**Six-axis jointed arm for cleanroom benches**

**Who needs it**
- Builders of laboratory and semiconductor equipment, who order from our catalogue and bolt the arm into their own cells.
- They move small parts between stations where an ordinary arm sheds too many particles.

**Volume and cost**
- 300 arms a year.
- Works cost of at most €9,000 without the cabinet, and tooling of at most €80,000.

**Performance**
- Payload 3 kg with gripper; wrist moments 5.4 N m in roll, 5.4 in bend and 2.9 at the flange.
- Reach 532 mm to the wrist centre; repeatability ±0.05 mm.

| Axis | Range | Speed |
|---|---|---|
| Base | ±160° | 200°/s |
| Shoulder | ±85° | 150°/s |
| Elbow | -55° to +165° | 190°/s |
| Forearm roll | ±170° | 300°/s |
| Wrist bend | ±120° | 300°/s |
| Flange | ±360° | 420°/s |

**Size**
- At most 30 kg, so that two people can place it.
- At most 260 mm across the arm, for cells side by side.

**Environment and safety**
- ISO 14644-1 class 5 air; surfaces wiped daily.
- Holds its pose when power fails.
- Keeps its position count for a year unplugged, and through a battery change.
- Routine service without splitting a joint.

**Must fit**
- Floor: four M8 bolts on a 150 mm square.
- Tools: ISO 9409-1-31.5-4-M5.
- Our cabinet: 200 V, 650 W of motors in total, two 36-pole connectors and one round 10-pole, all at the rear.
- Tool services near the wrist: four 4 mm air lines, 24 V at 1.5 A, eight signals.

**Our shop**
- Machining, sheet metal and assembly in house. Outside suppliers cast, forge, mould, plate, paint, and make gears, bearings, motors and electronics.

The designer's answer:

**1. What a stretched arm asks of its joints**

I split the reach into a 260 mm lower arm and a forearm of 270 mm, set 30 mm above the elbow axis: 260 + √(270² + 30²) = 532 mm. The shoulder stands 290 mm above the floor.

The wrist moment fixes how far out the payload may sit: 5.4 / (3 × 9.81) = 0.18 m beyond the wrist centre. At full stretch it loads the shoulder with 29.4 × 0.715 = 21 N m. The links add about 40 N m, estimated from their masses. Acceleration raises the shoulder case to 90 N m, the elbow to 40 and the base to 50. With about 3 kg m² of stretched arm, 50 N m reaches 200°/s in 3 × 3.49 / 50 = 0.21 s.

**2. Gears without backlash**

A planetary gear with 1 arcminute of play moves the flange by 622 / 3438 = 0.18 mm, far over ±0.05 mm. All six joints therefore get strain-wave units with crossed-roller output bearings. The 650 W divide into two 200 W motors, one of 100 W and three of 50 W, all with spring-applied brakes and absolute encoders.

| Axis | Ratio | Load, N m | Rated / peak, N m | Motor, rpm |
|---|---|---|---|---|
| J1 | 100 | 50 | 44 / 110 | 3,330 |
| J2 | 160 | 90 | 64 / 120 | 4,000 |
| J3 | 120 | 40 | 26 / 70 | 3,800 |
| J4 | 50 × 2 | 5.4 | 8.5 / 25 | 5,000 |
| J5 | 80 | 5.4 | 7.7 / 19 | 4,000 |
| J6 | 50 | 2.9 | 5.2 / 8.3 | 3,500 |

The first three loads include acceleration, so peak torque covers them. J1's bearing takes 156 N m of tilt against J2's peak torque of 120 N m. The same 120 N m pulls each rear floor bolt with about 120 / 0.15 / 2 = 400 N, which is little for M8.

**3. Where the motors go**

- **J1 and J2** drive their gears directly. J1's motor stands in a column inside the pedestal; J2's lies in the shoulder barrel.
- **J3** can't be in line. Motor and gear measure 106 + 37 = 143 mm, and the elbow fork is 135 mm wide and must also pass the cables. The motor goes 141 mm down the lower arm and drives by belt.
- **J4** has a hollow gear for the cables. Its motor sits below, with a 24:48 tooth belt.
- **J6** with its motor in the nose would need 84 + 25 = 109 mm before the tool flange. I put the J5 and J6 motors across the forearm, where 84 mm fits between faces 90 mm apart. J6 then runs by belt, cross shaft and 20:20 mitre gears, and the flange sits 90 mm from the wrist centre. The price is that each degree of J5 turns J6 by 1/50 degree, which the controller must correct.

J3 and J6 use the same size of belt, 354 mm long. Motors on slotted plates set the tension.

**4. Keeping particles inside**

Cables outside the arm would rub in the clean air, so everything runs inside. The bundle rolls in a 24.5 mm wide well round the J1 column, passes hollow journals at J2 and J3, and twists inside a 16.4 mm sleeve at J4. Nine leads and tubes of up to 4 mm, laid three by three, take up to 15.6 mm there. The bundle is held on both sides of each joint from J1 to J4. Tool air and signals end on top of the forearm.

Overpressure would blow every leak outward. Instead two rear fittings draw air out of the arm, and a sintered filter lets air in. A V-ring and eight lip seals close the joints; nine 1 mm NBR gaskets, squeezed to 0.8 mm, close the covers.

**5. Castings for a small tooling budget**

Die-casting tools for links of this size don't suit 300 a year and €80,000. Milling the lower arm from solid starts with 0.194 × 0.14 × 0.39 m × 2,700 = 29 kg of aluminium, more than the whole arm weighs. Sand-cast A356 gives closed, light shells from cheap patterns. It asks for walls of 5 to 6 mm on most of the links, 1° of draft and 2 mm of stock on machined faces. The foundry is to harden the links to T6; the model names only the alloy so far.

**6. Folding, and stopping**

The lower arm has a scoop of 93 mm radius, sloped 25°, so that the folded forearm can roll. By layout it clears by about 4.5 mm at -55° and 2.6 mm on the stop, to be confirmed on the first arm.

J1 to J3 have hard stops just past their ranges. At J1 a bolt with a 10 mm collar, on a 94 mm radius, meets buffers whose faces lie 23 mm from the centre line: 180° - asin(28 / 94) = 162.7°. J2 stops about 1.3° past its range and J3 1°. J4 to J6 rely on the controller's limits.

**7. Making**

- Six links and six covers: sand cast, machined, painted.
- Hubs, journals and shafts: C45, turned and blackened; the journals are also to be hardened and ground, which the model doesn't state yet.
- Adapters and input caps: 6061, turned. The visible ring and nose pieces are chrome plated, because they get wiped.
- Plates, brackets and output rings: laser cut. Gaskets: cut from NBR sheet.
- Bought: motors, gear units, belts, pulleys, mitre gears, bearings, seals, connectors.

**8. Assembly and service**

1. Bolt the hub to the J1 gear, then the turret to the hub from below. Set both on the pedestal and add the motor from underneath.
2. Lower the arm over the turret. Push the J2 drive in through the wide cable cheek, fit the hub and plug in the motor, then fit bearing, seal and journal.
3. Lower the elbow into its fork; fit its journal, gear, input shaft, motor and belt.
4. Join the forearm through the roll ring, then fit the J4 belt and motor from behind.
5. Fit wrist body, J5 gear, cross shaft and nose, then the wrist motors and belts.
6. Plug in the other five motors, clamp the harness, fit board and battery, and close the covers.

The connector plate comes out 90 mm on a cable loop to reach the battery. The board has a second header, so a new cell is plugged in before the old one leaves.

**9. Check against the brief**

- Payload and wrist moments: the rated torques of J4 to J6 cover the wrist moments. To be tested: J2 and J3 holding the stretched arm, where the margins are thin and the masses estimated, and the bearings and screws of J4 to J6 at full load.
- Reach: met, 532 mm.
- Speeds: by the ratios no motor turns faster than 5,000 rpm; to be tested under full load.
- Ranges: met by layout for J1, J2, J4 and J6. To be tested: the folded clearance at J3. Not yet met: J5's upward end, where the nose leaves less than 20 mm for the plug in front of the tool socket. A straight M12 plug needs about twice that and would stop J5 short of 120°: before release the outlet's front must be set back until plug and lead clear the nose, with the folded forearm still clearing the lower arm. The model still has the outlet's front where it was, not yet set back.
- Repeatability ±0.05 mm: to be tested.
- Mass: to be tested by weighing; 27 kg estimated.
- Width: met, 228 of 260 mm, over the lower arm's covers.
- Class 5 air and wiping: to be tested with a particle count, and with wiping agents on paint and seals; the cell must supply the suction.
- Holding without power: not shown yet. Every motor has a brake, but the model doesn't give its torque: J2 needs 61 / 160 = 0.38 N m and J3 26 / 120 = 0.22, to be confirmed with the motor maker. J3 to J6 also depend on their belts. If J3's belt breaks, the forearm drops on any hand below, so belt strength and a change interval must be worked out for J3 to J6 before release.
- Position count: met, 2 Ah / 0.12 mA = 16,700 h, or 1.9 years; battery change met.
- Service: met for the battery and for regreasing J1, J2, J3 and J5. J4 and J6 are greased for life, which is to be tested. The belts of J3, J5 and J6 come off under their covers; changing J4's belt and the harness without splitting a joint is still to be tried.
- Floor, tool, cabinet and tool services: met, with four 9 mm holes on a 150 mm square, the ISO flange, three rear connectors, four air lines and ten cores.
- 200 V and 650 W: met.
- 300 a year: the processes suit it, but the hours for machining and assembly must still be set against our shop's.
- Works cost and tooling: not costed; both need quotes before release. Sand castings, laser-cut plates and shared motors and belts serve them.

Still open:

- Held still at full stretch, J2 carries about 61 of its 64 N m, and J3 is also close to its 26. The links must be weighed and both sums redone; above those limits, the links must get lighter or the drives larger.
- The harness runs through the J4 belt's loop, so changing that belt means drawing the harness back. If the trial fails, the belt or the harness must be rerouted.
- The life of the leads that twist at J4 is unproven. Worn through, they could put 200 V on the forearm, so before release a twisting rig must show their life and set when the harness is changed.

design.py (build123d, millimetres) builds the pieces and their assembly, and ends with product, the parts list, where each made piece names the folder of its shop programs. Its other words: bodies: what moves as one, the first standing still; joins: how the copies of a body hold; joints: a tree, each at 0 in the pose drawn; couples: gears, screws, belts and cables; cables: drawn only; order: each copy with the way it comes from, and how far; show: about six seconds of the product at work; stands: false if it is held, hung or bolted down; mounted: what a wall, door or bench holds; carries: the load of its use; yearly: how many are made in a year; spec: the ratings, loads, sizes and flows of such a product; drives: what moves each axis; tools: tool points with their payload; unit: two parts of one bought reducer or screw. Part 1 of 5:

FILE: design.py
"""Six-axis cleanroom arm, 3 kg, 532 mm reach. The arm faces +y; its connector box faces -y, its drive side -x."""
import math
from collections import namedtuple
from functools import cache, partial

from build123d import *


# ---------------------------------------------------------------- axes and pose
SHOULDER_HEIGHT = 290
ARM_LENGTH = 260
ELBOW_OFFSET = 30
FOREARM_LENGTH = 270
FLANGE_REACH = 90
ARM_LEAN = 47  # lower arm, back from upright
FOREARM_RISE = 5  # forearm, up from level
WRIST_DROP = 97  # flange, down from the forearm's line

# ---------------------------------------------------------------- foundry and shop
WALL = 5
COVER_WALL = 3.5
STOCK = 2  # machining allowance
DRAFT = 1
LEAD_IN = 0.5
EDGE_BREAK = 0.3  # a chamfer mill runs round the machined rims of the castings
PILOT_PLAY, RING_PRESS, SMALL_RING_PRESS = 0.04, 0.012, 0.008  # off a spigot; on a bearing's seat, and on one under 6 mm
RING_PLAY, RING_FLOAT = 0.02, 0.5  # a far bearing's loose ring finds its own place along the axis
SEAL_GAP = 1  # between a far bearing and the shoulder that its seal stands on
O_RING_SQUEEZE = 0.8  # room for an O-ring, as a share of its cord
GASKET, GASKET_GAP = 1, 0.8  # free and squeezed
PITCH = {3: 0.5, 4: 0.7, 5: 0.8, 6: 1, 8: 1.25, 12: 1}  # M12 x 1 is the tool socket's thread, IEC 61076-2-101
CLEARANCE = {3: 3.4, 4: 4.5, 5: 5.5, 6: 6.6, 8: 9}

# ---------------------------------------------------------------- bought drives
Gear = namedtuple("Gear", "flange thick body reach circle screw screws output out_circle out_screw out_screws pilot pilot_len cup block start", defaults=[None])
GEAR_25 = Gear(85, 7, 85, 30, 79, 3, 12, 58, 42, 8, 8, 0, 0, 63.5, 14, 0)  # J1, flat type, tapped from behind; its bearing takes 156 N m of tilt
GEAR_20 = Gear(93, 10, 72, 28, 82, 5, 8, 45, 32, 6, 8, 56, 3, 51, 14)  # J2
GEAR_17 = Gear(79, 8, 63, 29, 71, 4, 6, 38, 27, 5, 6, 48, 3, 43, 15)  # J3
GEAR_14 = Gear(55, 6, 42, 14, 49, 3, 6, 31, 24, 3, 6, 40, 1.5, 35, 9)  # J5, flat type
GEAR_11 = Gear(48, 7, 34, 18, 41, 3, 4, 24, 13, 3, 4, 0, 0, 28, 8)  # J6
OUTPUT_PROUD, OUTPUT_SEAT = 3, 2  # an output stands out of its housing, and sits in its link
DOWEL_LEN = {3: 10, 4: 12}  # half of a dowel lies on each side of its joint
DOWEL_PRESS = 0.01  # the reamer is so much under size where an m6 dowel could drop out of its hole
OUTPUT_DOWELS = {GEAR_17: (4, 27, 2), GEAR_14: (3, 24, 2), GEAR_11: (3, 15, 1)}  # diameter, circle, count
OUTPUT_RINGS = {GEAR_17: (15, 39, 3), GEAR_14: (16, 31, 2)}  # bore, outside, thickness
OUTPUT_PORTS, CAP_PORTS = [(-5, 0), (5, 0)], [(0, -15), (0, 15)]  # grease inlet and exhaust: M6 at J1 and J2, M4 at J3 and J5
HOLLOW_BODY, HOLLOW_FLANGE, HOLLOW_SHAFT, HOLLOW_BORE = 62, 80, 25, 19  # J4
HOLLOW_LENGTH, HOLLOW_FLANGE_LEN, HOLLOW_PILOT = 36, 16, 42
HOLLOW_FIXED_CIRCLE, HOLLOW_OUT_CIRCLE = 54, 72
Motor = namedtuple("Motor", "frame corner flange pilot circle screws stator brake encoder collar collar_len shaft shaft_len flat end_screw")
MOTOR_200 = Motor(60, 7, 6, 50, 70, 4, 46, 24, 22, 14, 6, 11, 18.7, 4.5, 4)
MOTOR_100 = Motor(40, 4, 5, 30, 46, 2, 58, 26, 22, 10.5, 6, 8, 6.7, 3.3, 3)
MOTOR_50 = MOTOR_100._replace(stator=36)
PILOT_LEN, ENCODER_D, PLUG, PLUG_HIGH = 2.5, 38, 10, 9
ADAPTER_THICK = 10
BELT_PITCH, BELT_WIDTH, BELT_BACK, TOOTH_DEPTH, CORD_LINE = 3, 6, 1, 1.1, 0.38  # S3M
SMALL_PULLEY, LARGE_PULLEY = 24, 48  # teeth
LONG_BELT, BEND_BELT, ROLL_BELT = 354, 264, 222
PULLEY_LEN, PULLEY_HUB, PULLEY_SEAT, BELT_MIDDLE = 9.5, 1.5, 7, 5.5
SHAFT, SHAFT_FLAT, WAVE_SEAT, WAVE_FLAT = 8, 3.3, 10, 4.3
STACK_RELIEF = 0.4  # a shaft's steps stand back from its hubs' faces, so that the end screw clamps hubs and inner ring together
MITRE_TEETH, MITRE_MODULE, MITRE_FACE, MITRE_BACK, MITRE_FRONT, MITRE_SHIM = 20, 1, 4, 20, 7, 0.2
Bearing = namedtuple("Bearing", "bore outside width")
B_685, B_688, B_6805, B_6810, B_6816 = Bearing(5, 11, 5), Bearing(8, 16, 5), Bearing(25, 37, 7), Bearing(50, 65, 7), Bearing(80, 100, 10)
WAVE_WASHER, WAVE_WASHER_GAP = (13.2, 15.8, 0.2), 1  # behind a bevel shaft's outer bearing; 1.7 high when free
SEAL_J1, SEAL_J2, SEAL_J2_FAR = Bearing(158, 171, 8), Bearing(72, 84, 4), Bearing(85, 103, 5)  # as fitted
SEAL_J3, SEAL_J3_FAR, SEAL_J4 = Bearing(63, 72, 5), Bearing(54, 68, 5), Bearing(80, 92, 6)
SEAL_J5, SEAL_J5_FAR, SEAL_J6 = Bearing(42, 48, 3), Bearing(28, 40, 3), Bearing(40, 47, 4)

# ---------------------------------------------------------------- harness clamps
Saddle = namedtuple("Saddle", "width height hole")  # the hole in its rubber liner is tighter than the bundle
FLAT_SADDLE, SQUARE_SADDLE, LINER_SQUEEZE = Saddle(32, 10.6, (27, 6.6)), Saddle(19, 18.5, (14.5, 14.5)), 0.5
SADDLE_THICK, SADDLE_BEND, SADDLE_LEN, SADDLE_FOOT, SADDLE_SCREW = 1, 1, 10, 11, 7
BOX_SADDLE, TURRET_SADDLE, ARM_SADDLES, CHEEK_RUN = (-31, -88, 62), 177, (70, 208), 90
BRACKET_THICK, BRACKET_WIDTH, BRACKET_SCREWS = 3, 10, [(42, 31), (42, 40)]  # in the elbow's mouth
TIE_AT, TIE_ANGLE, TIE_SPAN, TIE_HIGH, TIE_BAND = (14.5, 22), 53, 16, 14, (1, 3.6)
GROMMET_SEAT, GROMMET_THICK, GROMMET_HOLE = 36, 6, 11.5  # in the forearm's root
SLEEVE_D, SLEEVE_BORE, SLEEVE_BACK, SLEEVE_COLLAR, SLEEVE_COLLAR_LEN = 18, 16.4, 17, 42, 4  # through the J4 input shaft

# ---------------------------------------------------------------- pedestal
FOOT, FOOT_THICK, FOOT_PITCH, FOOT_CORNER = 172, 12, 150, 8
FOOT_DOWEL = (78, 54)
DATUM_PAD = 54
BARREL_R, BARREL_TOP, BARREL_STEP, BARREL_MOUTH_R = 85.5, 129, 120, 82.5
BOX_HALF, BOX_BACK, BOX_BOTTOM, BOX_TOP, BOX_SHOULDER = 72, -157, 6, 134, -104
WAIST_HALF, WAIST = 62, (-89, -75)  # between barrel and box, where the rear foot bolts stand
STOP_POST, STOP_BAY, BUFFER = (14, 26), (72, 16), (16, 12, 9)  # J1 stop: a post with a buffer on each side, in a bay of the box's shoulder
WELL_R, COLUMN_R, COLUMN_BORE = 78.5, 54, 97  # the cable loop runs between barrel and column
WELL_LOW, WELL_HIGH, WELL_DOOR = 28, 98, 78  # the loop's two legs; top of the opening from the box
SHELF_TOP, SHELF_START, SHELF_ARC, SHELF_TRACK = 89.5, 250, 140, (148, 112)  # carries the upper leg where the loop's bend never comes
DECK, DECK_TOP, DECK_BORE, COLUMN_TOP = 108, 114, 72, 117  # the J1 gear stands on the deck, its motor hangs under it
BASE_ADAPTER_D = 86
BOTTOM_RECESS, BOTTOM_DEPTH, BOTTOM_CIRCLE, BOTTOM_THICK = 132, 5.5, 116, 1.5
PANEL_THICK, PANEL_MIDDLE = 3, 70
PANEL_SCREWS = [(x, PANEL_MIDDLE + z) for x in (-63, 63) for z in (-56, 56)]
SOCKETS = [(-46, 65), (-2, 65)]  # 1BC, 2BC
SOCKET_PITCH, SOCKET_WINDOW = 80, (21, 64)
ROUND_SOCKET, ROUND_PITCH = (42, 43), 26  # 3BC
AIR_PORTS = [(-46 + 19 * k, 122) for k in range(4)]  # A to D
SUCTION_PORTS = [(29, 114), (52, 114)]
PURGE_PORT = (42, 79)
BOARD, BOARD_HOLES = (46, 46), [(x, y) for x in (-19, 19) for y in (-19, 19)]
BOARD_WEB, BOARD_AT, SPACER = -96, (32, 78), 6  # a web in the box carries board and battery
EARTH_SCREW = (15, -30)
BOARD_PLUGS = {"J1": (-10, -12), "J2": (7, -12), "J3": (-13.75, 13)}  # cell, spare cell, encoders; at pin 1
CLIP_SCREWS = [(-6, -35), (-6, -59)]  # from the board's middle

# ---------------------------------------------------------------- turret
SKIRT_R, SKIRT_BOTTOM, SKIRT_TOP, SKIRT_HOLE_R = 100, 131, 139, 94
SKIRT_HOLES = [90 + a for a in (0, 45, 75, 105, 135, 180, 225, 255, 285, 315)]
DOME_R, DOME_FOOT, DOME_TOP = 88, 142, 165
NECK_HALF, NECK_FRONT, NECK_BACK, NECK_TOP, NECK_KNEE = 54, 83, -86, 247, 205
HEAD_R, HEAD_LEFT, HEAD_RIGHT, HEAD_END_R, HEAD_END = 58.5, -39, 52, 56, 70
TURRET_HUB_D, TURRET_HUB_THICK, TURRET_HUB_CIRCLE, TURRET_HUB_PILOT = 106, 6, 96, 66
J1_OUTPUT = DECK_TOP + GEAR_25.thick + GEAR_25.reach
TURRET_FLOOR, TURRET_FLOOR_THICK = J1_OUTPUT + TURRET_HUB_THICK, 9
HARNESS_HOLE, HARNESS_R = 25, 65
J2_WALL = 10
J2_SEAT = -NECK_HALF + J2_WALL
J2_BEARING = HEAD_END - SEAL_J2_FAR.width - SEAL_GAP - B_6816.width
ACCESS, ACCESS_MIDDLE, ACCESS_THICK = (100, 80), 202, 1.5
ACCESS_SCREWS = [(x, z) for x in (-44, 44) for z in (-33, 33)]
ACCESS_WINDOW = (84, 62)
HEAD_PORT, HEAD_BLEND = 38, 5
HEAD_PORT_DEPTH = 10
STOP_R, BUMPER_R, BUMPER_ANGLES = 64, 65.5, (150, -177)  # from upright, forward
BUMPER_D, BUMPER_HIGH, BUMPER_STUD = 12, 7, 9

# ---------------------------------------------------------------- lower arm: z along it from J2
Outline = namedtuple("Outline", "shoulder half elbow")
DRIVE_CHEEK, CABLE_CHEEK = Outline(57.5, 44, 49), Outline(70, 44, 60)
DRIVE_SEAM, CABLE_SEAM = -99, 95
SHOULDER_FORK, ELBOW_FORK, BRIDGE = (-58, 73), (-66, 69), (66, 165)
STOP_RIM, STOP_RIM_R = (-70, -62), 70
STOP_HOLES, STOP_BOLTS = (54, 81, 108, 135, -81, -108, -135), (54, -81)
SCOOP_R, SCOOP_DEPTH, SCOOP_START, SCOOP_ANGLE = 93, 3, 105, 25  # the folded forearm rolls clear of it, also with J3 on its stop
BACK_BOSSES, BACK_BOSS_TOP, VENT = [(-86, 187), (81, 187)], -47, (0, 82)
HOME_LUG, HOME_PIN_R, HOME_PIN = (-77, -69), 56, 4  # a pin through the lug finds the elbow's pad at J3's zero
HUB_SEAT, HUB_FLANGE, HUB_CIRCLE, HUB_SPIGOT, J2_SEAL_SEAT = -78, 96, 88, 80, -63
J3_STOP_R, J3_STOP_ANGLE, J3_BUMPER_ANGLES = 48, -128, (-60, 54)  # a screw in the cheek meets two bumpers in the elbow, 1 degree past each end of the range
J3_STOP_GROOVE = BUMPER_D + 2, BUMPER_HIGH + 0.5  # width, depth
J3_SEAT, J3_MOTOR_FACE = -77, -93
Journal = namedtuple("Journal", "seat flange thick circle screw screws pilot fork bore")
SHOULDER_JOURNAL = Journal(79, 118, 4, 111, 4, 6, 104, SHOULDER_FORK[1], 74)
ELBOW_JOURNAL = Journal(77, 82, 4, 73, 4, 6, 64, ELBOW_FORK[1], 44)
BELT_COVER_SCREWS = [(0, -52.5), (-38, 60), (38, 60), (-38, 210), (38, 210), (0, ARM_LENGTH + 44.5)]
CABLE_COVER_SCREWS = [(0, -64.5), (0, ARM_LENGTH + 54.5), *((s * y, z) for s in (-1, 1) for y, z in ((64.5, 0), (38.5, 84), (38.5, 197), (54.5, ARM_LENGTH)))]
BELT_COVER = [(3, Outline(57, 43.5, 48.5)), (10.5, Outline(45, 38.5, 40)), (15.7, Outline(30, 28, 29))]  # height, outline
CABLE_COVER = [(2.5, Outline(69.5, 43.5, 59.5)), (4.7, Outline(66, 41, 56)), (6, Outline(60, 36, 50))]
CABLE_CHANNEL = [(3, 66, 10, 255), (11, 60, 42, 228), (17, 48, 68, 200)]  # height, width, from, to
COVER_SEAT = 4  # under the screw heads

# ---------------------------------------------------------------- elbow housing: from J3, y along the forearm
ELBOW_SECTION = ELBOW_HALF, ELBOW_TOP, ELBOW_BOTTOM, ELBOW_CORNER = 53.5, 77, -58.5, 28
ELBOW_BACK, ELBOW_FRONT, COLLAR_FRONT = -40, 50, 54
ELBOW_BARRELS = ((-64, 49), (67, 60))  # end, radius
EYE_X, EYE_Y, EYE_BOSS_TOP = 39, 38, 87
TOP_BOSS, TOP_BOSS_D, TOP_BOSS_TOP = (EYE_X, -22), 14, 81
HOME_PAD = -62
ELBOW_COVER_SCREWS = [(x, z) for x in (-39, 39) for z in (-44, 59)]
ELBOW_COVER = [(0, 52, 75.5, -57, 26.5), (12, 51.5, 70, -56, 26), (24, 50, 58, -53, 23), (33, 47, 43, -47, 18), (39, 39, 26, -36, 12)]  # height, half width, top, bottom, corner
ELBOW_COVER_SEAT, ELBOW_COVER_SCALLOP = 12, 8
J3_OUTPUT = J3_SEAT + GEAR_17.reach
J3_WALL, J3_BEARING = -41, ELBOW_BARRELS[1][0] - SEAL_J3_FAR.width - SEAL_GAP - B_6810.width
J4_SEAT, J4_WALL, J4_MOTOR_FACE, J4_PLATE_SCREWS = 52, 44, 23, [(-26, 0), (26, 0)]
RING_D, RING_LEN, RING_SPIGOT, RING_CIRCLE = 104, 31, 92, 78

# ---------------------------------------------------------------- forearm: y from J3, z from J4
FOREARM_ROOT, FOREARM_BACK, FOREARM_BAY, FOREARM_FRONT = 86, 96, 98, 204
FOREARM_HALF, FOREARM_TIP, FOREARM_KNEE, FOREARM_SEAM, WRIST_FORK = 47, 41, 205, 49, 32
FOREARM_COVER_SCREWS = [(FOREARM_LENGTH + 36, 0), *((y, s * 41) for y in (104, FOREARM_KNEE) for s in (-1, 1))]
FOREARM_COVER = [(3, 0.5), (10.5, 6), (16.2, 15)]  # height, inset
FOREARM_WEB, WRIST_MOTOR_DROP = 45, -15
ENCODER_GAP = 1.5  # from a wrist motor's end to the spot face in the far wall
HAND_WINDOWS, HAND_WINDOW_Z = {-1: (110, 135), 1: (170, 195)}, (10, 36)  # in the bay's walls, in front of the encoder plugs
HOME_MARKS = [(-36, 0), (36, 0)]
J5_SEAT = -38
WRIST_JOURNAL = Journal(39, 55, 3, 48, 3, 4, 41, WRIST_FORK, 14)
OUTLET_Y, OUTLET_LEN, OUTLET_HALF, OUTLET_HIGH = 145, 70, 23, 28
OUTLET_SCREWS = [(0, -29), (-16, 44), (16, 44)]
OUTLET_PAD, OUTLET_PAD_Y, OUTLET_SEAT = (48, 87), 7.5, FOREARM_HALF + 0.5  # machined for the gasket
OUTLET_FACE, OUTLET_WALL = 33.2, 6
OUTLET_AIR, OUTLET_SOCKET = [(x, z) for x in (-13, 13) for z in (10, 19)], (0, 14)
BELLY_BOSSES, BELLY_BOSS_TOP = [(0, 124), (0, 180)], -53
MOTOR_PLATE_THICK, MOTOR_PLATE_SCREWS = 4, [(-16, 28), (16, 28), (28, -16)]
MOTOR_PAD, PAD_CORNER = ((63, 58), (6, 6)), 6.5

# ---------------------------------------------------------------- wrist: from its centre, the flange toward -z
WRIST_HALF, WRIST_TOP, WRIST_BOTTOM = 30, 33, 41
NOSE_PLATE_THICK, NOSE_SPIGOT, NOSE_PLATE_PITCH = 11, 32, 48
NOSE_D, NOSE_NECK, NOSE_SLEEVE_LEN, NOSE_CAP_LEN, NOSE_CIRCLE = 66, 63, 24, 6, 56
NOSE_FACE = WRIST_BOTTOM + NOSE_PLATE_THICK
NOSE_RELIEF, NOSE_RELIEF_PITCH, NOSE_RELIEF_DEPTH = 17, 53, 4.5  # the plate's corners are cut away over its screws
TAG_SCREWS = [(15, 0), (-15, 0)]
WRIST_EXHAUST = (0, -31.5, -20)  # for spent grease
J5_OUTPUT, J5_WALL = J5_SEAT + GEAR_14.reach, -18
J5_BEARING = WRIST_HALF - SEAL_J5_FAR.width - SEAL_GAP - B_6805.width
BEVEL_SHOULDER = 51  # outer end of the bearings of both bevel shafts
TOOL_BOSS, TOOL_RECESS, TOOL_RECESS_DEPTH, TOOL_CIRCLE, TOOL_PIN = 40, 20, 6, 31.5, 5  # ISO 9409-1-31.5-4-M5
J6_OUTPUT = BEVEL_SHOULDER + GEAR_11.thick + GEAR_11.reach


# ================================================================ places and patterns
def polar(r, angle):
    return r * math.cos(math.radians(angle)), r * math.sin(math.radians(angle))


def circle(d, count, start=None):
    """A bolt circle; its holes straddle the x axis unless a start angle is given."""
    return [polar(d / 2, (180 / count if start is None else start) + 360 * k / count) for k in range(count)]


def square(pitch):
    return [(x * pitch / 2, y * pitch / 2) for x in (-1, 1) for y in (-1, 1)]


def side(name, x=0, y=0, z=0):
    """The plane through a point that faces "+X", "-X" and so on, upright as seen from there."""
    normal = Vector(*((name[1] == axis) * int(name[0] + "1") for axis in "XYZ"))
    return Plane((x, y, z), Vector(0, name[1] == "Z", name[1] != "Z").cross(normal), normal)


def gear_screws(gear):
    return circle(gear.circle, gear.screws, gear.start)


def output_screws(gear):
    return circle(gear.out_circle, gear.out_screws)


def output_dowels(gear):
    """Their places and their diameter."""
    d, pitch_circle, count = OUTPUT_DOWELS[gear]
    return circle(pitch_circle, count, 0), d


def saddle_screws(saddle):
    return [(way * (saddle.width / 2 + SADDLE_SCREW), 0) for way in (-1, 1)]


def pulley_r(teeth):
    return teeth * BELT_PITCH / 2 / math.pi - CORD_LINE


def centres(belt, driven=SMALL_PULLEY):
    """From a motor's pulley to the one that it drives."""
    free, step = belt - (SMALL_PULLEY + driven) * BELT_PITCH / 2, (driven - SMALL_PULLEY) * BELT_PITCH / math.pi
    return (free + math.sqrt(free ** 2 - 2 * step ** 2)) / 4


J3_MOTOR_Z = ARM_LENGTH - centres(LONG_BELT)
J4_MOTOR_Z = ELBOW_OFFSET - centres(ROLL_BELT, LARGE_PULLEY)
J5_BELT_TILT, J6_BELT_TILT = (math.degrees(math.asin(-WRIST_MOTOR_DROP / centres(b))) for b in (BEND_BELT, LONG_BELT))
J5_MOTOR_Y = FOREARM_LENGTH - polar(centres(BEND_BELT), J5_BELT_TILT)[0]
J6_MOTOR_Y = FOREARM_LENGTH - polar(centres(LONG_BELT), J6_BELT_TILT)[0]
J3_MOTOR = Plane((J3_MOTOR_FACE, 0, J3_MOTOR_Z), x_dir=(0, 0, -1), z_dir=(-1, 0, 0))
BOX_CLAMP = side("-Y", *BOX_SADDLE)
TURRET_CLAMP = side("-Y", 0, SQUARE_SADDLE.height / 2 - HARNESS_R, TURRET_SADDLE)
ARM_CLAMPS = [side("+X", CHEEK_RUN - FLAT_SADDLE.height / 2, 0, z) for z in ARM_SADDLES]
J4_MOTOR = side("+Y", 0, J4_MOTOR_FACE, J4_MOTOR_Z)
J5_MOTOR = side("-X", -FOREARM_WEB, J5_MOTOR_Y, WRIST_MOTOR_DROP)
J6_MOTOR = side("+X", FOREARM_WEB, J6_MOTOR_Y, WRIST_MOTOR_DROP)
DECK_DOWEL, TURRET_DOWEL = [polar(GEAR_25.circle / 2, 15)], [(0, TURRET_HUB_CIRCLE / 2)]
J2_BUMPERS, J3_BUMPERS = [polar(BUMPER_R, 90 + a) for a in BUMPER_ANGLES], [polar(J3_STOP_R, a) for a in J3_BUMPER_ANGLES]
J3_STOP, J3_STOP_SEAT, J3_STOP_FLOOR = [polar(J3_STOP_R, J3_STOP_ANGLE)], side("+X", ELBOW_JOURNAL.seat, 0, ARM_LENGTH), side("+X", ELBOW_BARRELS[1][0] - J3_STOP_GROOVE[1])


# ================================================================ machined features
# A feature starts on its plane and goes down into the metal; "rise" is the stock that it clears above the plane.
Cut = namedtuple("Cut", "kind plane spots d depth rise")
CENTRE = [(0, 0)]


def faced(plane, size, at=(0, 0), rise=STOCK):
    return Cut("face", plane, [at], size, 0, rise)


def pocketed(plane, size, at):
    """A flat pad, milled down through its stock between walls."""
    return Cut("pad", plane, [at], size, 0, STOCK)


def bored(plane, d, depth, spots=CENTRE, rise=0):
    """A clearance bore, counterbore or spot face."""
    return Cut("bore", plane, spots, d, depth, rise)


def seated(plane, d, depth, spots=CENTRE):
    """An H7 seat with a lead-in."""
    return Cut("seat", plane, spots, d, depth, 0)


def stepped(plane, seal, bearing):
    """A seal's seat, and behind its shoulder the seat of a far bearing."""
    return [seated(plane, seal.outside, seal.width), seated(plane.offset(-seal.width), bearing.outside - RING_PRESS, SEAL_GAP + bearing.width)]


def back_faced(plane, d, depth=STOCK + 1):
    """A shoulder behind a bore, which looks away from the plane's side."""
    return Cut("back", plane, CENTRE, d, depth, 0)


def reamed(plane, spots, d, depth):
    """An H7 dowel hole through a wall."""
    return Cut("ream", plane, spots, d, depth, 0)


def dimpled(plane, spots, d, depth):
    """A short blind hole that ends in the drill's point."""
    return Cut("dimple", plane, spots, d, depth, 0)


def drilled(plane, spots, d, depth, rise=0):
    return Cut("drill", plane, spots, d, depth, rise)


def tapped(plane, spots, m, depth):
    """A blind thread, with three pitches of core hole under it."""
    return Cut("tap", plane, spots, m, depth, 0)


def tapped_through(plane, spots, m, depth, rise=0):
    return Cut("tap through", plane, spots, m, depth, rise)


def cut_section(cut):
    """Half the section of a round feature: (radius, height) from its top to its floor."""
    top, floor = cut.rise, -cut.depth
    if cut.kind == "ring":
        return [(cut.d[1] / 2, top), (cut.d[0] / 2, top), (cut.d[0] / 2, floor), (cut.d[1] / 2, floor)]
    r = cut.d / 2
    if cut.kind == "seat":
        return [(0, 0), (r + LEAD_IN, 0), (r, -LEAD_IN), (r, floor), (0, floor)]
    if cut.kind == "tap":
        core, end = (cut.d - PITCH[cut.d]) / 2, floor - 3 * PITCH[cut.d]
        return [(0, top), (r, top), (r, floor), (core, floor), (core, end), (0, end - core * math.tan(math.radians(20)))]
    return [(0, top), (r, top), (r, floor), (0, floor - 0.6 * r * (cut.kind == "dimple"))]


def machine(cuts):
    """Takes the features out of the part that is being built."""
    for cut in cuts:
        with Locations(cut.plane), Locations(*cut.spots):
            if cut.kind in ("face", "flat"):
                Box(*cut.d, cut.rise + 1, align=ON_PLANE, mode=Mode.SUBTRACT)
            elif cut.kind == "pad":
                add(block(*((-size / 2, size / 2) for size in cut.d), (0, cut.rise), PAD_CORNER), mode=Mode.SUBTRACT)
            else:
                add(revolved(tuple(cut_section(cut))), mode=Mode.SUBTRACT)


# ================================================================ sketches and bodies that several pieces use
ON_PLANE = (Align.CENTER, Align.CENTER, Align.MIN)


def chamfered(profile):
    """A profile of (radius, z), where a third number is a chamfer at that corner."""
    points = []
    for before, (r, z, *size), after in zip([profile[-1], *profile], profile, [*profile[1:], profile[0]]):
        ways = [Vector(p[0] - r, p[1] - z).normalized() for p in (before, after)]
        points += [(r + way.X * size[0], z + way.Y * size[0]) for way in ways] if size else [(r, z)]
    return points


@cache
def revolved(profile):
    with BuildPart() as body:
        with BuildSketch(Plane.XZ):
            Polygon(*chamfered(profile), align=None)
        revolve(axis=Axis.Z)
    return body.part


def turned(profile, cuts=()):
    with BuildPart() as piece:
        add(revolved(tuple(profile)))
        machine(cuts)
    return piece.part


def boss(plane, d, height, spots=CENTRE, mode=Mode.ADD):
    """Round bosses on the part that is being built; a negative height goes under the plane."""
    with Locations(plane.offset(min(height, 0))), Locations(*spots):
        Cylinder(d / 2, abs(height), align=ON_PLANE, mode=mode)


def block(x, y, z, corner=0, along=Axis.Z):
    """A block between two values of each coordinate, with the edges along one axis rounded."""
    with BuildPart() as body:
        with Locations([(sum(x) / 2, sum(y) / 2, sum(z) / 2)]):
            Box(*(abs(b - a) for a, b in (x, y, z)))
        if corner:
            fillet(body.edges().filter_by(along) if along else body.edges(), corner)
    return body.part


def link_outline(outline, inset=0, blend=45):
    """Side view of the lower arm: two circles, blended into a straight shank."""
    shoulder, half, elbow = (size - inset for size in outline)
    with BuildSketch() as sketch:
        with BuildLine():
            ends = []
            for r, centre, way in ((shoulder, 0, 1), (elbow, ARM_LENGTH, -1)):
                along, share = math.sqrt((r + blend) ** 2 - (half + blend) ** 2), r / (r + blend)
                x, y = (half + blend) * share, centre + way * along * share
                ThreePointArc((-x, y), (0, centre - way * r), (x, y))
                ends.append(centre + way * along)
                for s in (-1, 1):
                    TangentArc((s * half, ends[-1]), (s * x, y), tangent=(0, -way))
            for s in (-1, 1):
                Line((s * half, ends[0]), (s * half, ends[1]))
        make_face()
    return sketch.sketch


def forearm_outline(inset=0):
    """Side view of the forearm: parallel over the motors, then narrowing to the wrist's circle."""
    half, tip, run = FOREARM_HALF - inset, FOREARM_TIP - inset, FOREARM_LENGTH - FOREARM_KNEE
    tangent = math.degrees(math.pi - math.atan2(half, run) - math.acos(tip / math.hypot(half, run)))
    x, y = polar(tip, tangent)
    back = FOREARM_BACK + inset * 0.6
    with BuildSketch() as sketch:
        with BuildLine():
            Polyline((FOREARM_LENGTH + x, y), (FOREARM_KNEE, half), (back, half), (back, -half), (FOREARM_KNEE, -half), (FOREARM_LENGTH + x, -y))
            ThreePointArc((FOREARM_LENGTH + x, y), (FOREARM_LENGTH + tip, 0), (FOREARM_LENGTH + x, -y))
        make_face()
        fillet(sketch.vertices().filter_by_position(Axis.X, FOREARM_KNEE - 1, FOREARM_KNEE + 1), 300)
        fillet(sketch.vertices().group_by(Axis.X)[0], 7)
    return sketch.sketch


def elbow_outline(half, top, bottom, corner, inset=0):
    with BuildSketch() as sketch:
        with Locations((0, (top + bottom) / 2)):
            RectangleRounded(2 * (half - inset), top - bottom - 2 * inset, corner - inset)
    return sketch.sketch


def motor_window():
    """The opening that a 40 frame motor passes with its plugs."""
    with BuildSketch() as sketch:
        RectangleRounded(45, 43, 4)
        with Locations((0, 22)):
            RectangleRounded(17, 22, 3)
    return sketch.sketch


# ================================================================ pedestal
@cache
def pedestal_skin():
    parting = Plane.XY.offset(BOX_BOTTOM)
    with BuildPart() as skin:
        with BuildSketch(parting) as plan:
            Circle(BARREL_R, mode=Mode.ADD)
            half = [(BOX_HALF, BOX_BACK - 3 * STOCK), (BOX_HALF, WAIST[0]), (WAIST_HALF, WAIST[1]), (WAIST_HALF, 0)]
            Polygon(*half, *((-x, y) for x, y in half[::-1]), align=None)
            fillet(plan.vertices().filter_by_position(Axis.Y, WAIST[0] - 1, -30), 10)
        extrude(amount=BOX_TOP - BOX_BOTTOM, taper=DRAFT)
        with BuildSketch(Plane.YZ):  # the box steps down under the skirt
            Polygon((BOX_SHOULDER, BOX_TOP), (BOX_SHOULDER + 11, BARREL_STEP), (FOOT, BARREL_STEP), (FOOT, BOX_TOP), align=None)
        extrude(amount=FOOT, both=True, mode=Mode.SUBTRACT)
        fillet([e for e in skin.edges() if e.bounding_box().min.Z > BARREL_STEP - 1 and (abs(e.center().X) > 55 or e.center().Y > -60)], 3)
        add(block((-FOOT, FOOT), (BOX_BACK - 20, BOX_BACK - STOCK), (0, 2 * BOX_TOP)), mode=Mode.SUBTRACT)
        with BuildSketch(Plane.XY.offset(BARREL_STEP)):
            with Locations((0, -SKIRT_HOLE_R)):
                RectangleRounded(*STOP_BAY, 3)
        extrude(amount=BOX_TOP - BARREL_STEP, taper=-DRAFT, mode=Mode.SUBTRACT)
        with BuildSketch(Plane.XY.offset(BARREL_STEP - WALL)):
            Circle(BARREL_MOUTH_R)
        extrude(amount=BARREL_TOP + STOCK - BARREL_STEP + WALL, taper=DRAFT)
        with BuildSketch(Plane.XY.offset(BARREL_STEP)):  # J1 stop post
            with Locations((0, BOX_SHOULDER + 1)):
                Rectangle(*STOP_POST, align=(Align.CENTER, Align.MIN))
        extrude(amount=BARREL_TOP - 0.5 - BARREL_STEP, taper=DRAFT)
        for height in (FOOT_THICK - BOX_BOTTOM, -BOX_BOTTOM - STOCK):
            with BuildSketch(parting if height > 0 else parting.reverse()):
                RectangleRounded(FOOT, FOOT, FOOT_CORNER)
                with Locations((0, math.copysign(FOOT / 2, height))):
                    Rectangle(DATUM_PAD, 2 * (STOCK + 1))
            extrude(amount=abs(height), taper=DRAFT)
        with BuildPart():  # the barrel flares into the foot
            with BuildSketch(Plane.XZ):
                with BuildLine():
                    Polyline((BARREL_R + 5, FOOT_THICK), (BARREL_R + 5, FOOT_THICK - 1), (WELL_R, FOOT_THICK - 1), (WELL_R, FOOT_THICK + 6), (BARREL_R - 0.5, FOOT_THICK + 6))
                    RadiusArc((BARREL_R - 0.5, FOOT_THICK + 6), (BARREL_R + 5, FOOT_THICK), -7)
                make_face()
            revolve(axis=Axis.Z)
            with BuildSketch(parting):
                Rectangle(FOOT, FOOT)
            extrude(amount=2 * FOOT_THICK, taper=DRAFT, mode=Mode.INTERSECT)
    return skin.part


@cache
def pedestal_casting():
    with BuildPart() as casting:
        add(pedestal_skin())
        # cable well and box
        with BuildPart(mode=Mode.SUBTRACT):
            inner = BOX_HALF - WALL - 2
            for half, front in ((inner, BOARD_WEB), (WAIST_HALF - WALL - 2, -40)):
                add(block((-half, half), (BOX_BACK - 10, front), (FOOT_THICK, BARREL_STEP - WALL), 4, Axis.Y))
            boss(Plane.XY.offset(WELL_DOOR), 2 * (WELL_R + WALL), BOX_TOP, mode=Mode.SUBTRACT)
            add(revolved(((0, FOOT_THICK), (WELL_R, FOOT_THICK, 3), (WELL_R, BARREL_STEP - 10), (WELL_R - 3, BARREL_STEP - 4), (WELL_R - 3, 2 * BOX_TOP), (0, 2 * BOX_TOP))))
            add(block((-inner, inner), (BOX_BACK - 10, BOX_SHOULDER - 2), (FOOT_THICK, BOX_TOP - WALL), 4, Axis.Y))
            boss(side("-Y", 0, BOX_BACK - 10), 13, -26, PANEL_SCREWS, Mode.SUBTRACT)
            boss(Plane.XY, 2 * COLUMN_R, COLUMN_TOP, mode=Mode.SUBTRACT)
            boss(Plane.XY, 13, FOOT_THICK + WALL, circle(BOTTOM_CIRCLE, 4), Mode.SUBTRACT)
            add(block((BOARD_AT[0] - BOARD[0] / 2 - 3, BOX_HALF), (BOARD_WEB, BOARD_WEB + WALL + 1), (0, BOARD_AT[1] + BOARD[1] / 2 + 2)), mode=Mode.SUBTRACT)
        x, y, z = BOX_SADDLE
        add(block((-WAIST_HALF + WALL - 1, x + 22), (y, y + WALL + 1), (z - 8, BARREL_STEP - 1), 3, Axis.Y))  # for the harness clamp
        with BuildPart() as shelf:  # ramped at both ends
            with BuildSketch(Plane.XZ.rotated((0, 0, SHELF_START))):
                with Locations((COLUMN_R - 1, SHELF_TOP - WALL)):
                    Rectangle(WELL_R - COLUMN_R + 2, WALL + STOCK, align=Align.MIN)
            revolve(axis=Axis.Z, revolution_arc=SHELF_ARC)
            top = shelf.faces().sort_by(Axis.Z)[-1]
            chamfer(top.edges().filter_by(GeomType.LINE), 10, 4, reference=top)
        # column for the J1 drive
        add(revolved(((0, FOOT_THICK), (COLUMN_R + 3, FOOT_THICK), (COLUMN_R, FOOT_THICK + 3), (COLUMN_R, COLUMN_TOP), (0, COLUMN_TOP))))
        add(revolved(((0, -STOCK), (COLUMN_BORE / 2, -STOCK), (COLUMN_BORE / 2, DECK - STOCK, 1), (0, DECK - STOCK))), mode=Mode.SUBTRACT)
        boss(Plane.XY, DECK_BORE - 2 * STOCK, 2 * DECK, mode=Mode.SUBTRACT)
        add(block((-16, 16), (-COLUMN_R - 2, 0), (FOOT_THICK + 2, WELL_DOOR), 8, Axis.Y), mode=Mode.SUBTRACT)
    return casting.part


def pedestal_cuts():
    bottom, top, back = side("-Z"), side("+Z", z=BARREL_TOP), side("-Y", 0, BOX_BACK)
    foot, deck, web = side("+Z", z=FOOT_THICK), side("+Z", z=DECK_TOP), side("-Y", BOARD_AT[0], BOARD_WEB, BOARD_AT[1])
    return [
        drilled(foot, square(FOOT_PITCH), CLEARANCE[8], FOOT_THICK + STOCK),
        bored(foot, 16, 1.5, square(FOOT_PITCH)),
        faced(bottom, (FOOT + 10, FOOT + 10)),
        bored(bottom, BOTTOM_RECESS, BOTTOM_DEPTH),
        tapped(bottom.offset(-BOTTOM_DEPTH), circle(BOTTOM_CIRCLE, 4), 4, 8),
        seated(bottom, 6, FOOT_THICK + 1, [(-FOOT_DOWEL[0], FOOT_DOWEL[1])]),
        Cut("ring", top, CENTRE, (2 * BARREL_MOUTH_R + 4, 2 * BARREL_MOUTH_R - 30), 0, STOCK + 1),
        Cut("ring", top, CENTRE, (SEAL_J1.outside + 5, SEAL_J1.bore), BARREL_TOP + SEAL_J1.width - SKIRT_BOTTOM, 0),  # spigot and shoulder for the V-ring
        Cut("ring", side("+Z", z=SHELF_TOP), CENTRE, SHELF_TRACK, 0, STOCK),
        seated(side("+Z", z=COLUMN_TOP), GEAR_25.body, COLUMN_TOP - DECK_TOP),
        seated(deck, DECK_BORE, DECK_TOP - DECK + STOCK),
        back_faced(side("+Z", z=DECK), BASE_ADAPTER_D + 2),
        drilled(deck, gear_screws(GEAR_25), CLEARANCE[GEAR_25.screw], DECK_TOP - DECK),
        reamed(deck, DECK_DOWEL, 3 - DOWEL_PRESS, DECK_TOP - DECK),
        faced(back, (2 * BOX_HALF + 10, BOX_TOP + 10), (0, PANEL_MIDDLE)),
        tapped(back, PANEL_SCREWS, 4, 10),
        faced(side("+Y", 0, FOOT / 2 + 1), (DATUM_PAD + 10, 3 * FOOT_THICK), (0, BOX_BOTTOM)),
        tapped_through(BOX_CLAMP, saddle_screws(SQUARE_SADDLE), 3, WALL + 1),
        tapped_through(web, BOARD_HOLES + CLIP_SCREWS, 3, WALL + 1),
        tapped_through(web, [EARTH_SCREW], 4, WALL + 1),
    ]


def make_pedestal():
    with BuildPart() as pedestal:
        add(pedestal_casting())
        machine(pedestal_cuts())
    return pedestal.part


# ================================================================ turret
@cache
def turret_skin():
    with BuildPart() as neck:
        with BuildSketch(Plane.YZ):
            Polygon((-SKIRT_R, SKIRT_BOTTOM), (NECK_FRONT + 4, SKIRT_BOTTOM), (NECK_FRONT + 4, NECK_KNEE - 4), (44, NECK_TOP), (-SKIRT_R, NECK_TOP), align=None)
        extrude(amount=NECK_HALF, taper=DRAFT)
        mirror(about=Plane.YZ)
        with BuildSketch(Plane.XY.offset(SKIRT_TOP - 3)):
            Circle(NECK_FRONT)
        extrude(amount=SHOULDER_HEIGHT, mode=Mode.INTERSECT)
        fillet([e for e in neck.edges() if e.bounding_box().max.Z > SKIRT_TOP + 2 and abs(e.center().X) > 15 and (e.center().Y > -60 or e.center().Z < NECK_TOP - 5)], 5)
    with BuildPart() as hatch:  # frame for the access plate
        with BuildSketch(Plane.YZ):
            Polygon((NECK_BACK - STOCK - 1, DOME_TOP - 8), (-45, DOME_TOP - 14), (-45, NECK_TOP), (NECK_BACK - STOCK - 1, NECK_TOP), align=None)
        extrude(amount=NECK_HALF, taper=DRAFT)
        mirror(about=Plane.YZ)
        fillet([e for e in hatch.edges() if e.bounding_box().size.Y > 20 and abs(e.center().X) > 15], 5)
    with BuildPart() as skin:
        with BuildSketch(Plane.XZ) as section:
            with BuildLine():
                Polyline((0, DOME_TOP), (0, SKIRT_BOTTOM - STOCK), (SKIRT_R, SKIRT_BOTTOM - STOCK), (SKIRT_R, SKIRT_TOP), (DOME_R, DOME_FOOT))
                Line((0, DOME_TOP), (NECK_HALF - 8, DOME_TOP))
                RadiusArc((NECK_HALF - 8, DOME_TOP), (DOME_R, DOME_FOOT), 48)
            make_face()
            fillet(section.vertices().group_by(Axis.X)[-1].sort_by(Axis.Y)[-1], 2)
        revolve(axis=Axis.Z)
        add(neck.part)
        fillet(skin.new_edges, 4)
        add(hatch.part)
        for name, shoulder, end in (("+X", HEAD_RIGHT, HEAD_END), ("-X", -HEAD_LEFT, NECK_HALF - 0.5)):
            with BuildPart() as head:
                with BuildSketch(side(name, z=SHOULDER_HEIGHT)):
                    Circle(HEAD_R)
                    Rectangle(2 * HEAD_R, SHOULDER_HEIGHT - NECK_KNEE - 15, align=(Align.CENTER, Align.MAX))
                extrude(amount=shoulder, taper=DRAFT)
                fillet(head.edges().group_by(Axis.X)[-1 if name == "+X" else 0], 1.2)
            with BuildSketch(side(name, z=SHOULDER_HEIGHT)):
                Circle(HEAD_END_R)
            extrude(amount=end + (name == "-X") * 0.5, taper=DRAFT)
            back = 1 if name == "-X" else -1
            with BuildSketch(side(name, 0, 0.1 - HEAD_R, NECK_TOP - 0.1)):  # the head blends into the top of the hatch
                Rectangle(2 * HEAD_BLEND, 2 * HEAD_BLEND)
                with Locations((back * HEAD_BLEND, HEAD_BLEND)):
                    Circle(HEAD_BLEND, mode=Mode.SUBTRACT)
            extrude(amount=shoulder - 3.2, taper=DRAFT)
    return skin.part


@cache
def turret_casting():
    with BuildPart() as casting:
        add(turret_skin())
        # hollow
        with BuildPart(mode=Mode.SUBTRACT):
            inner = NECK_HALF - WALL - 1
            with BuildSketch(Plane.YZ):
                floor = TURRET_FLOOR + TURRET_FLOOR_THICK
                Polygon((NECK_BACK + 8, floor), (NECK_FRONT, floor), (NECK_FRONT, NECK_KNEE - 9), (40, NECK_TOP - 7), (NECK_BACK + 8, NECK_TOP - 7), align=None)
            extrude(amount=inner, both=True)
            with BuildSketch(Plane.XY.offset(SKIRT_TOP)):
                Circle(NECK_FRONT - WALL - 1)
                Rectangle(2 * SKIRT_R, SKIRT_R, align=(Align.CENTER, Align.MAX))
            extrude(amount=SHOULDER_HEIGHT, mode=Mode.INTERSECT)
            add(block((HEAD_LEFT + WALL, HEAD_RIGHT - WALL), (-HEAD_R + 7, HEAD_R - 7), (NECK_KNEE, SHOULDER_HEIGHT), 4))
            add(block((J2_SEAT + STOCK, inner), (-24, 24), (NECK_KNEE, SHOULDER_HEIGHT)))
            axis = side("+X", z=SHOULDER_HEIGHT)
            boss(axis.offset(HEAD_LEFT + WALL), 2 * HEAD_R - 12, HEAD_RIGHT - HEAD_LEFT - 2 * WALL)
            boss(axis.offset(J2_SEAT + STOCK), COLUMN_BORE - 1, 2 * HEAD_END)
            boss(axis, GEAR_20.body - 2 * STOCK, -2 * NECK_HALF)
            with BuildSketch(side("-Y", 0, NECK_BACK + 9, ACCESS_MIDDLE)):
                RectangleRounded(*ACCESS_WINDOW, 14)
            extrude(amount=20)
            add(revolved(((0, SKIRT_BOTTOM - 5), (74, SKIRT_BOTTOM - 5), (74, SKIRT_TOP + 2), (60, TURRET_FLOOR - STOCK), (0, TURRET_FLOOR - STOCK))))
            boss(Plane.XY.offset(SKIRT_BOTTOM), TURRET_HUB_PILOT - 2 * STOCK, 45)
            boss(Plane.XY.offset(SKIRT_BOTTOM - 5), HARNESS_HOLE, 45, [(0, -HARNESS_R)])
        lug = TURRET_CLAMP.origin.Y
        add(block((-22, 22), (lug, lug + WALL + 1), (TURRET_FLOOR + 3, TURRET_SADDLE + 6), 3, Axis.Y))  # for the harness clamp
        boss(side("-X", 2 - NECK_HALF, 0, SHOULDER_HEIGHT), 16, 2 - BUMPER_STUD, J2_BUMPERS)
        boss(side("+Z", HEAD_PORT, 0, SHOULDER_HEIGHT + HEAD_R - HEAD_PORT_DEPTH), 20, WALL)  # under the plug, clear of the J2 drive's way in
    return casting.part


def turret_cuts():
    bottom, floor = side("-Z", z=SKIRT_BOTTOM), side("-Z", z=TURRET_FLOOR)
    left, right = side("-X", -NECK_HALF, 0, SHOULDER_HEIGHT), side("+X", HEAD_END, 0, SHOULDER_HEIGHT)
    back, port = side("-Y", 0, NECK_BACK, ACCESS_MIDDLE), side("+Z", HEAD_PORT, 0, SHOULDER_HEIGHT + HEAD_R)
    return [
        faced(bottom, (2 * SKIRT_R + 10, 2 * SKIRT_R + 10)),
        tapped_through(bottom, [polar(SKIRT_HOLE_R, a) for a in SKIRT_HOLES], 6, 11),
        bored(floor, TURRET_HUB_D + 3, 0, rise=STOCK),
        seated(floor, TURRET_HUB_PILOT, TURRET_FLOOR_THICK + 1),
        tapped_through(floor, circle(TURRET_HUB_CIRCLE, 8), 5, TURRET_FLOOR_THICK),
        reamed(floor, TURRET_DOWEL, 4 - DOWEL_PRESS, TURRET_FLOOR_THICK),
        seated(left, GEAR_20.body, J2_WALL + STOCK),
        back_faced(left.offset(-J2_WALL), GEAR_20.flange + 2),
        tapped_through(left, gear_screws(GEAR_20), GEAR_20.screw, J2_WALL),
        tapped_through(left, J2_BUMPERS, 8, BUMPER_STUD),
        *stepped(right, SEAL_J2_FAR, B_6816),
        faced(back, (2 * NECK_HALF + 10, 100), (0, 0), STOCK + 1),
        tapped_through(back, ACCESS_SCREWS, 4, 9),
        bored(port, 16, 2.2),
        tapped_through(port, CENTRE, 8, HEAD_PORT_DEPTH),  # plugged port
        tapped_through(TURRET_CLAMP, saddle_screws(SQUARE_SADDLE), 3, WALL + 1),
    ]


def make_turret():
    with BuildPart() as turret:
        add(turret_casting())
        machine(turret_cuts())
    return turret.part


# ================================================================ lower arm
def scoop(grow=0):
    """The hollow in the arm's front that the forearm folds into."""
    start = Location((0, DRIVE_CHEEK.half, SCOOP_START), (SCOOP_ANGLE, 0, 0))
    with BuildPart() as body:
        with Locations(start * Pos(0, SCOOP_R - SCOOP_DEPTH, 0)):
            Cylinder(SCOOP_R + grow, 2 * ARM_LENGTH, rotation=(0, 0, 90))
        add(block((ELBOW_FORK[0] + 1 - grow, ELBOW_FORK[1] - 1 + grow), (-ARM_LENGTH, ARM_LENGTH), (0, ARM_LENGTH)), mode=Mode.INTERSECT)
    return body.part

@cache
def lower_arm_skin():
    half, left, right = DRIVE_CHEEK.half, DRIVE_SEAM - STOCK, CABLE_SEAM + STOCK
    with BuildPart() as skin:
        with BuildSketch(Plane.YZ.offset(left)):
            add(link_outline(DRIVE_CHEEK))
        extrude(amount=SHOULDER_FORK[0] - left)
        with BuildSketch(Plane.YZ.offset(ELBOW_FORK[1])):
            add(link_outline(CABLE_CHEEK, blend=25))
        extrude(amount=right - ELBOW_FORK[1])
        add(block((SHOULDER_FORK[0], ELBOW_FORK[1]), (-half, half), (BRIDGE[0], ARM_LENGTH - 70)))
        add(block(SHOULDER_FORK, (-ARM_LENGTH, ARM_LENGTH), (-ARM_LENGTH, BRIDGE[0]), 3, Axis.Y), mode=Mode.SUBTRACT)
        add(block(ELBOW_FORK, (-ARM_LENGTH, ARM_LENGTH), (BRIDGE[1], 2 * ARM_LENGTH), 10, Axis.Y), mode=Mode.SUBTRACT)
        inner_edges = [e for e in skin.edges() if ELBOW_FORK[0] - 0.1 < e.center().X < SHOULDER_FORK[1] + 0.1]
        fillet([e for e in inner_edges if not (e.geom_type == GeomType.LINE and e.bounding_box().size.Y > half)], 2.5)
        add(scoop(), mode=Mode.SUBTRACT)
        for start, end in ((45, 142), (-142, -64)):  # rim for the J2 stop bolts
            with BuildSketch(Plane.YZ.offset(STOP_RIM[0])) as rim:
                Circle(STOP_RIM_R, mode=Mode.ADD)
                Polygon((0, 0), *(polar(200, 90 - start - (end - start) * k / 2) for k in (2, 1, 0)), align=None, mode=Mode.INTERSECT)
                fillet(rim.vertices().filter_by(lambda v: abs(math.hypot(v.X, v.Y) - STOP_RIM_R) < 0.1 and abs(v.Y) > 1), 5)
                if start > 0:
                    Polygon((0, 0), polar(STOP_RIM_R, 90 - start - 12), polar(STOP_RIM_R + 1, 90 - start), (half - 1, 88), align=None)
            extrude(amount=STOP_RIM[1] - STOP_RIM[0])
        with BuildSketch(Plane.YZ.offset(HOME_LUG[0])) as lug:  # J3 home lug, blended into the cheek
            with Locations((0, ARM_LENGTH + DRIVE_CHEEK.elbow + 4)):
                Trapezoid(22, 20, 78)
            with Locations((0, ARM_LENGTH)):
                Circle(DRIVE_CHEEK.elbow)
            fillet(lug.vertices().group_by(Axis.Y)[-2], 5)
            fillet(lug.vertices().group_by(Axis.Y)[-1], 2)
        extrude(amount=HOME_LUG[1] - HOME_LUG[0])
        for x, z in BACK_BOSSES:
            with Locations(side("-Y", x, -half + 1, z)):
                Cone(8, 5, -BACK_BOSS_TOP - half + 1 + STOCK, align=ON_PLANE)
    return skin.part


@cache
def lower_arm_casting():
    half, left, right = DRIVE_CHEEK.half, DRIVE_SEAM - STOCK, CABLE_SEAM + STOCK
    with BuildPart() as casting:
        add(lower_arm_skin())
        # belt room, motor bay and cable way
        with BuildPart(mode=Mode.SUBTRACT):
            add(block((J3_MOTOR_FACE + 6, right), (WALL - half, half - WALL), (BRIDGE[0] + WALL, BRIDGE[1] - WALL), 5, Axis.X))
            add(scoop(WALL), mode=Mode.SUBTRACT)
            with BuildSketch(Plane.YZ.offset(left)):
                add(link_outline(DRIVE_CHEEK, WALL))
            extrude(amount=J3_MOTOR_FACE - STOCK - left)
            add(block((left, ELBOW_FORK[0] - WALL), (WALL - half, half - WALL), (BRIDGE[1] - 12, ARM_LENGTH - 50), 8, Axis.X))
            add(block((left, SHOULDER_FORK[0] - WALL), (-30, 30), (50, BRIDGE[0] + 14), 8, Axis.X))
            with BuildSketch(J3_MOTOR.offset(STOCK)):
                add(motor_window())
            extrude(amount=-12)
            drive = side("-X", left)
            boss(drive, HUB_FLANGE - 3, left - HUB_SEAT + STOCK)
            boss(drive, SEAL_J2.bore - 1, left)
            boss(drive, GEAR_17.flange - 2, left - J3_SEAT + STOCK, [(0, ARM_LENGTH)])
            boss(drive, GEAR_17.body - 2 * STOCK, left, [(0, ARM_LENGTH)])
            with BuildPart():
                with BuildSketch(Plane.YZ.offset(right)):
                    add(link_outline(CABLE_CHEEK, WALL, 30))
                extrude(amount=SHOULDER_JOURNAL.seat + 0.5 - right)
                boss(side("+X"), SHOULDER_JOURNAL.flange, SHOULDER_JOURNAL.seat + STOCK, mode=Mode.SUBTRACT)
            add(block((ELBOW_FORK[1] + WALL, right), (WALL - half, half - WALL), (BRIDGE[1] - 15, ARM_LENGTH - 48), 8, Axis.X))
            boss(side("+X"), SHOULDER_JOURNAL.pilot - 2 * STOCK, right)
            boss(side("+X"), ELBOW_JOURNAL.pilot - 2 * STOCK, right, [(0, ARM_LENGTH)])
        for clamp in ARM_CLAMPS:  # ribs for the harness clamps
            add(block((SHOULDER_FORK[1], clamp.origin.X), (-28, 28), (clamp.origin.Z - 5.5, clamp.origin.Z + 5.5), 3, Axis.X))
        boss(side("-X", left), 9, -30, BELT_COVER_SCREWS[1:-1])
        boss(side("-X", left), 8, -20, [BELT_COVER_SCREWS[0], BELT_COVER_SCREWS[-1]])
        boss(side("+X", right), 9, SHOULDER_FORK[1] + 3 - right, CABLE_COVER_SCREWS)
    return casting.part


def lower_arm_cuts():
    drive, cable = side("-X", DRIVE_SEAM), side("+X", CABLE_SEAM)
    hub, gear = side("-X", HUB_SEAT), side("-X", J3_SEAT, 0, ARM_LENGTH)
    cuts = [
        faced(drive, (130, ARM_LENGTH + 130), (0, ARM_LENGTH / 2)),
        bored(hub, HUB_FLANGE + 1, 0, rise=HUB_SEAT - DRIVE_SEAM),
        seated(hub, HUB_SPIGOT, J2_SEAL_SEAT - HUB_SEAT + 1),
        back_faced(side("-X", J2_SEAL_SEAT), SEAL_J2.outside, SHOULDER_FORK[0] - J2_SEAL_SEAT + 1),  # the seal goes in from the fork
        tapped(hub, circle(HUB_CIRCLE, 8), 4, 9),
        bored(gear, GEAR_17.flange + 2, 0, rise=J3_SEAT - DRIVE_SEAM),
        seated(gear, GEAR_17.body, ELBOW_FORK[0] - J3_SEAT),
        tapped_through(gear, gear_screws(GEAR_17), GEAR_17.screw, ELBOW_FORK[0] - J3_SEAT),
        pocketed(J3_MOTOR, *MOTOR_PAD),
        tapped_through(J3_MOTOR, MOTOR_PLATE_SCREWS, 4, 6),
        tapped(drive, BELT_COVER_SCREWS, 4, 9),
        tapped_through(side("-X", STOP_RIM[0]), [polar(STOP_R, 90 + a) for a in STOP_HOLES], 6, STOP_RIM[1] - STOP_RIM[0]),
        drilled(side("-X", HOME_LUG[0], 0, ARM_LENGTH + HOME_PIN_R), CENTRE, HOME_PIN, HOME_LUG[1] - HOME_LUG[0]),
        faced(cable, (150, ARM_LENGTH + 150), (0, ARM_LENGTH / 2)),
        tapped(cable, CABLE_COVER_SCREWS, 4, 10),
        bored(J3_STOP_SEAT, 14, 0, J3_STOP, STOCK + 1),
        tapped_through(J3_STOP_SEAT, J3_STOP, 8, ELBOW_JOURNAL.seat - ELBOW_JOURNAL.fork),
        bored(side("-Y", 0, BACK_BOSS_TOP), 14, 0, BACK_BOSSES, STOCK),
        tapped_through(side("-Y", 0, BACK_BOSS_TOP), BACK_BOSSES, 5, 9),
        tapped_through(side("-Y", 0, -DRIVE_CHEEK.half), [VENT], 6, WALL),
        *(tapped(clamp, saddle_screws(FLAT_SADDLE), 3, 6) for clamp in ARM_CLAMPS),
    ]
    for journal, z in ((SHOULDER_JOURNAL, 0), (ELBOW_JOURNAL, ARM_LENGTH)):
        cuts += journal_seat(journal, side("+X", journal.seat, 0, z))
    return cuts


def journal_seat(journal, plane):
    """Spot face, pilot bore and threads for a journal."""
    wall = journal.seat - journal.fork
    return [bored(plane, journal.flange + 1, 0, rise=8), seated(plane, journal.pilot, wall), tapped_through(plane, circle(journal.circle, journal.screws, 0), journal.screw, wall)]


def make_lower_arm():
    with BuildPart() as arm:
        add(lower_arm_casting())
        machine(lower_arm_cuts())
    return arm.part


# ================================================================ elbow housing
@cache
def elbow_skin():
    with BuildPart() as skin:
        for name, length in (("-Y", EYE_Y - ELBOW_BACK + STOCK), ("+Y", ELBOW_FRONT - EYE_Y)):
            with BuildSketch(side(name, 0, EYE_Y)):
                add(elbow_outline(*ELBOW_SECTION))
            extrude(amount=length, taper=DRAFT)
        fillet(skin.edges().group_by(Axis.Y)[-1], 5)
        with Locations(side("+Y", 0, EYE_Y - 14, ELBOW_OFFSET)):  # collar for the roll ring
            add(revolved(((0, 0), (45, 0), (RING_D / 2 + 0.3, 14), (RING_D / 2, COLLAR_FRONT + STOCK - EYE_Y + 14), (0, COLLAR_FRONT + STOCK - EYE_Y + 14))))
        for end, r in ELBOW_BARRELS:
            with BuildPart() as barrel:
                boss(side("+X", math.copysign(ELBOW_HALF - 12, end)), 2 * r, math.copysign(abs(end) + STOCK - ELBOW_HALF + 12, end))
                fillet(barrel.edges().filter_by(GeomType.CIRCLE), 3)
                add(block((-ELBOW_HALF + 0.5, ELBOW_HALF - 0.5), (-80, ELBOW_BACK), (-80, 80)), mode=Mode.SUBTRACT)
        with BuildPart() as eye_bosses:
            boss(Plane.XY.offset(50), 21, EYE_BOSS_TOP + STOCK - 50, [(-EYE_X, EYE_Y), (EYE_X, EYE_Y)])
            fillet(eye_bosses.edges().group_by(Axis.Z)[-1], 2)
        with BuildPart() as top_boss:
            boss(Plane.XY.offset(60), TOP_BOSS_D, TOP_BOSS_TOP - 60, [TOP_BOSS])
            fillet(top_boss.edges().group_by(Axis.Z)[-1], 1.5)
        add(block((HOME_PAD, -40), (-11, 11), (44, 68), 2, None))  # J3 home pad
    return skin.part


@cache
def elbow_casting():
    with BuildPart() as casting:
        add(elbow_skin())
        # hollow
        with BuildPart(mode=Mode.SUBTRACT):
            with BuildSketch(side("-Y", 0, J4_WALL - STOCK)):
                add(elbow_outline(*ELBOW_SECTION, WALL + 1))
            extrude(amount=J4_WALL - ELBOW_BACK + 10)
            boss(side("-Y", 0, ELBOW_BACK - 20), 13, -40, ELBOW_COVER_SCREWS, Mode.SUBTRACT)
            boss(side("-X", J3_WALL + STOCK), 44, 10, mode=Mode.SUBTRACT)
            x, z = BRACKET_SCREWS[0]
            add(block((x - 5, ELBOW_HALF + 5), (ELBOW_BACK - 20, ELBOW_BACK + 10), (z - 5, ELBOW_COVER_SCREWS[-1][1]), 3, Axis.Y), mode=Mode.SUBTRACT)
            for x, _ in J4_PLATE_SCREWS:
                add(block((x - 5, x + 5), (J4_MOTOR_FACE + MOTOR_PLATE_THICK - STOCK, J4_WALL), (J4_MOTOR_Z - 7, J4_MOTOR_Z + 7), 4, Axis.Y), mode=Mode.SUBTRACT)
            boss(side("+Y", 0, 0, ELBOW_OFFSET), HOLLOW_PILOT - 2 * STOCK, 2 * COLLAR_FRONT)
            boss(side("+X"), B_6810.outside - 6, 100)
            boss(side("-X", J3_OUTPUT - 2 * STOCK - 1), GEAR_17.body - 1, 30)
    return casting.part
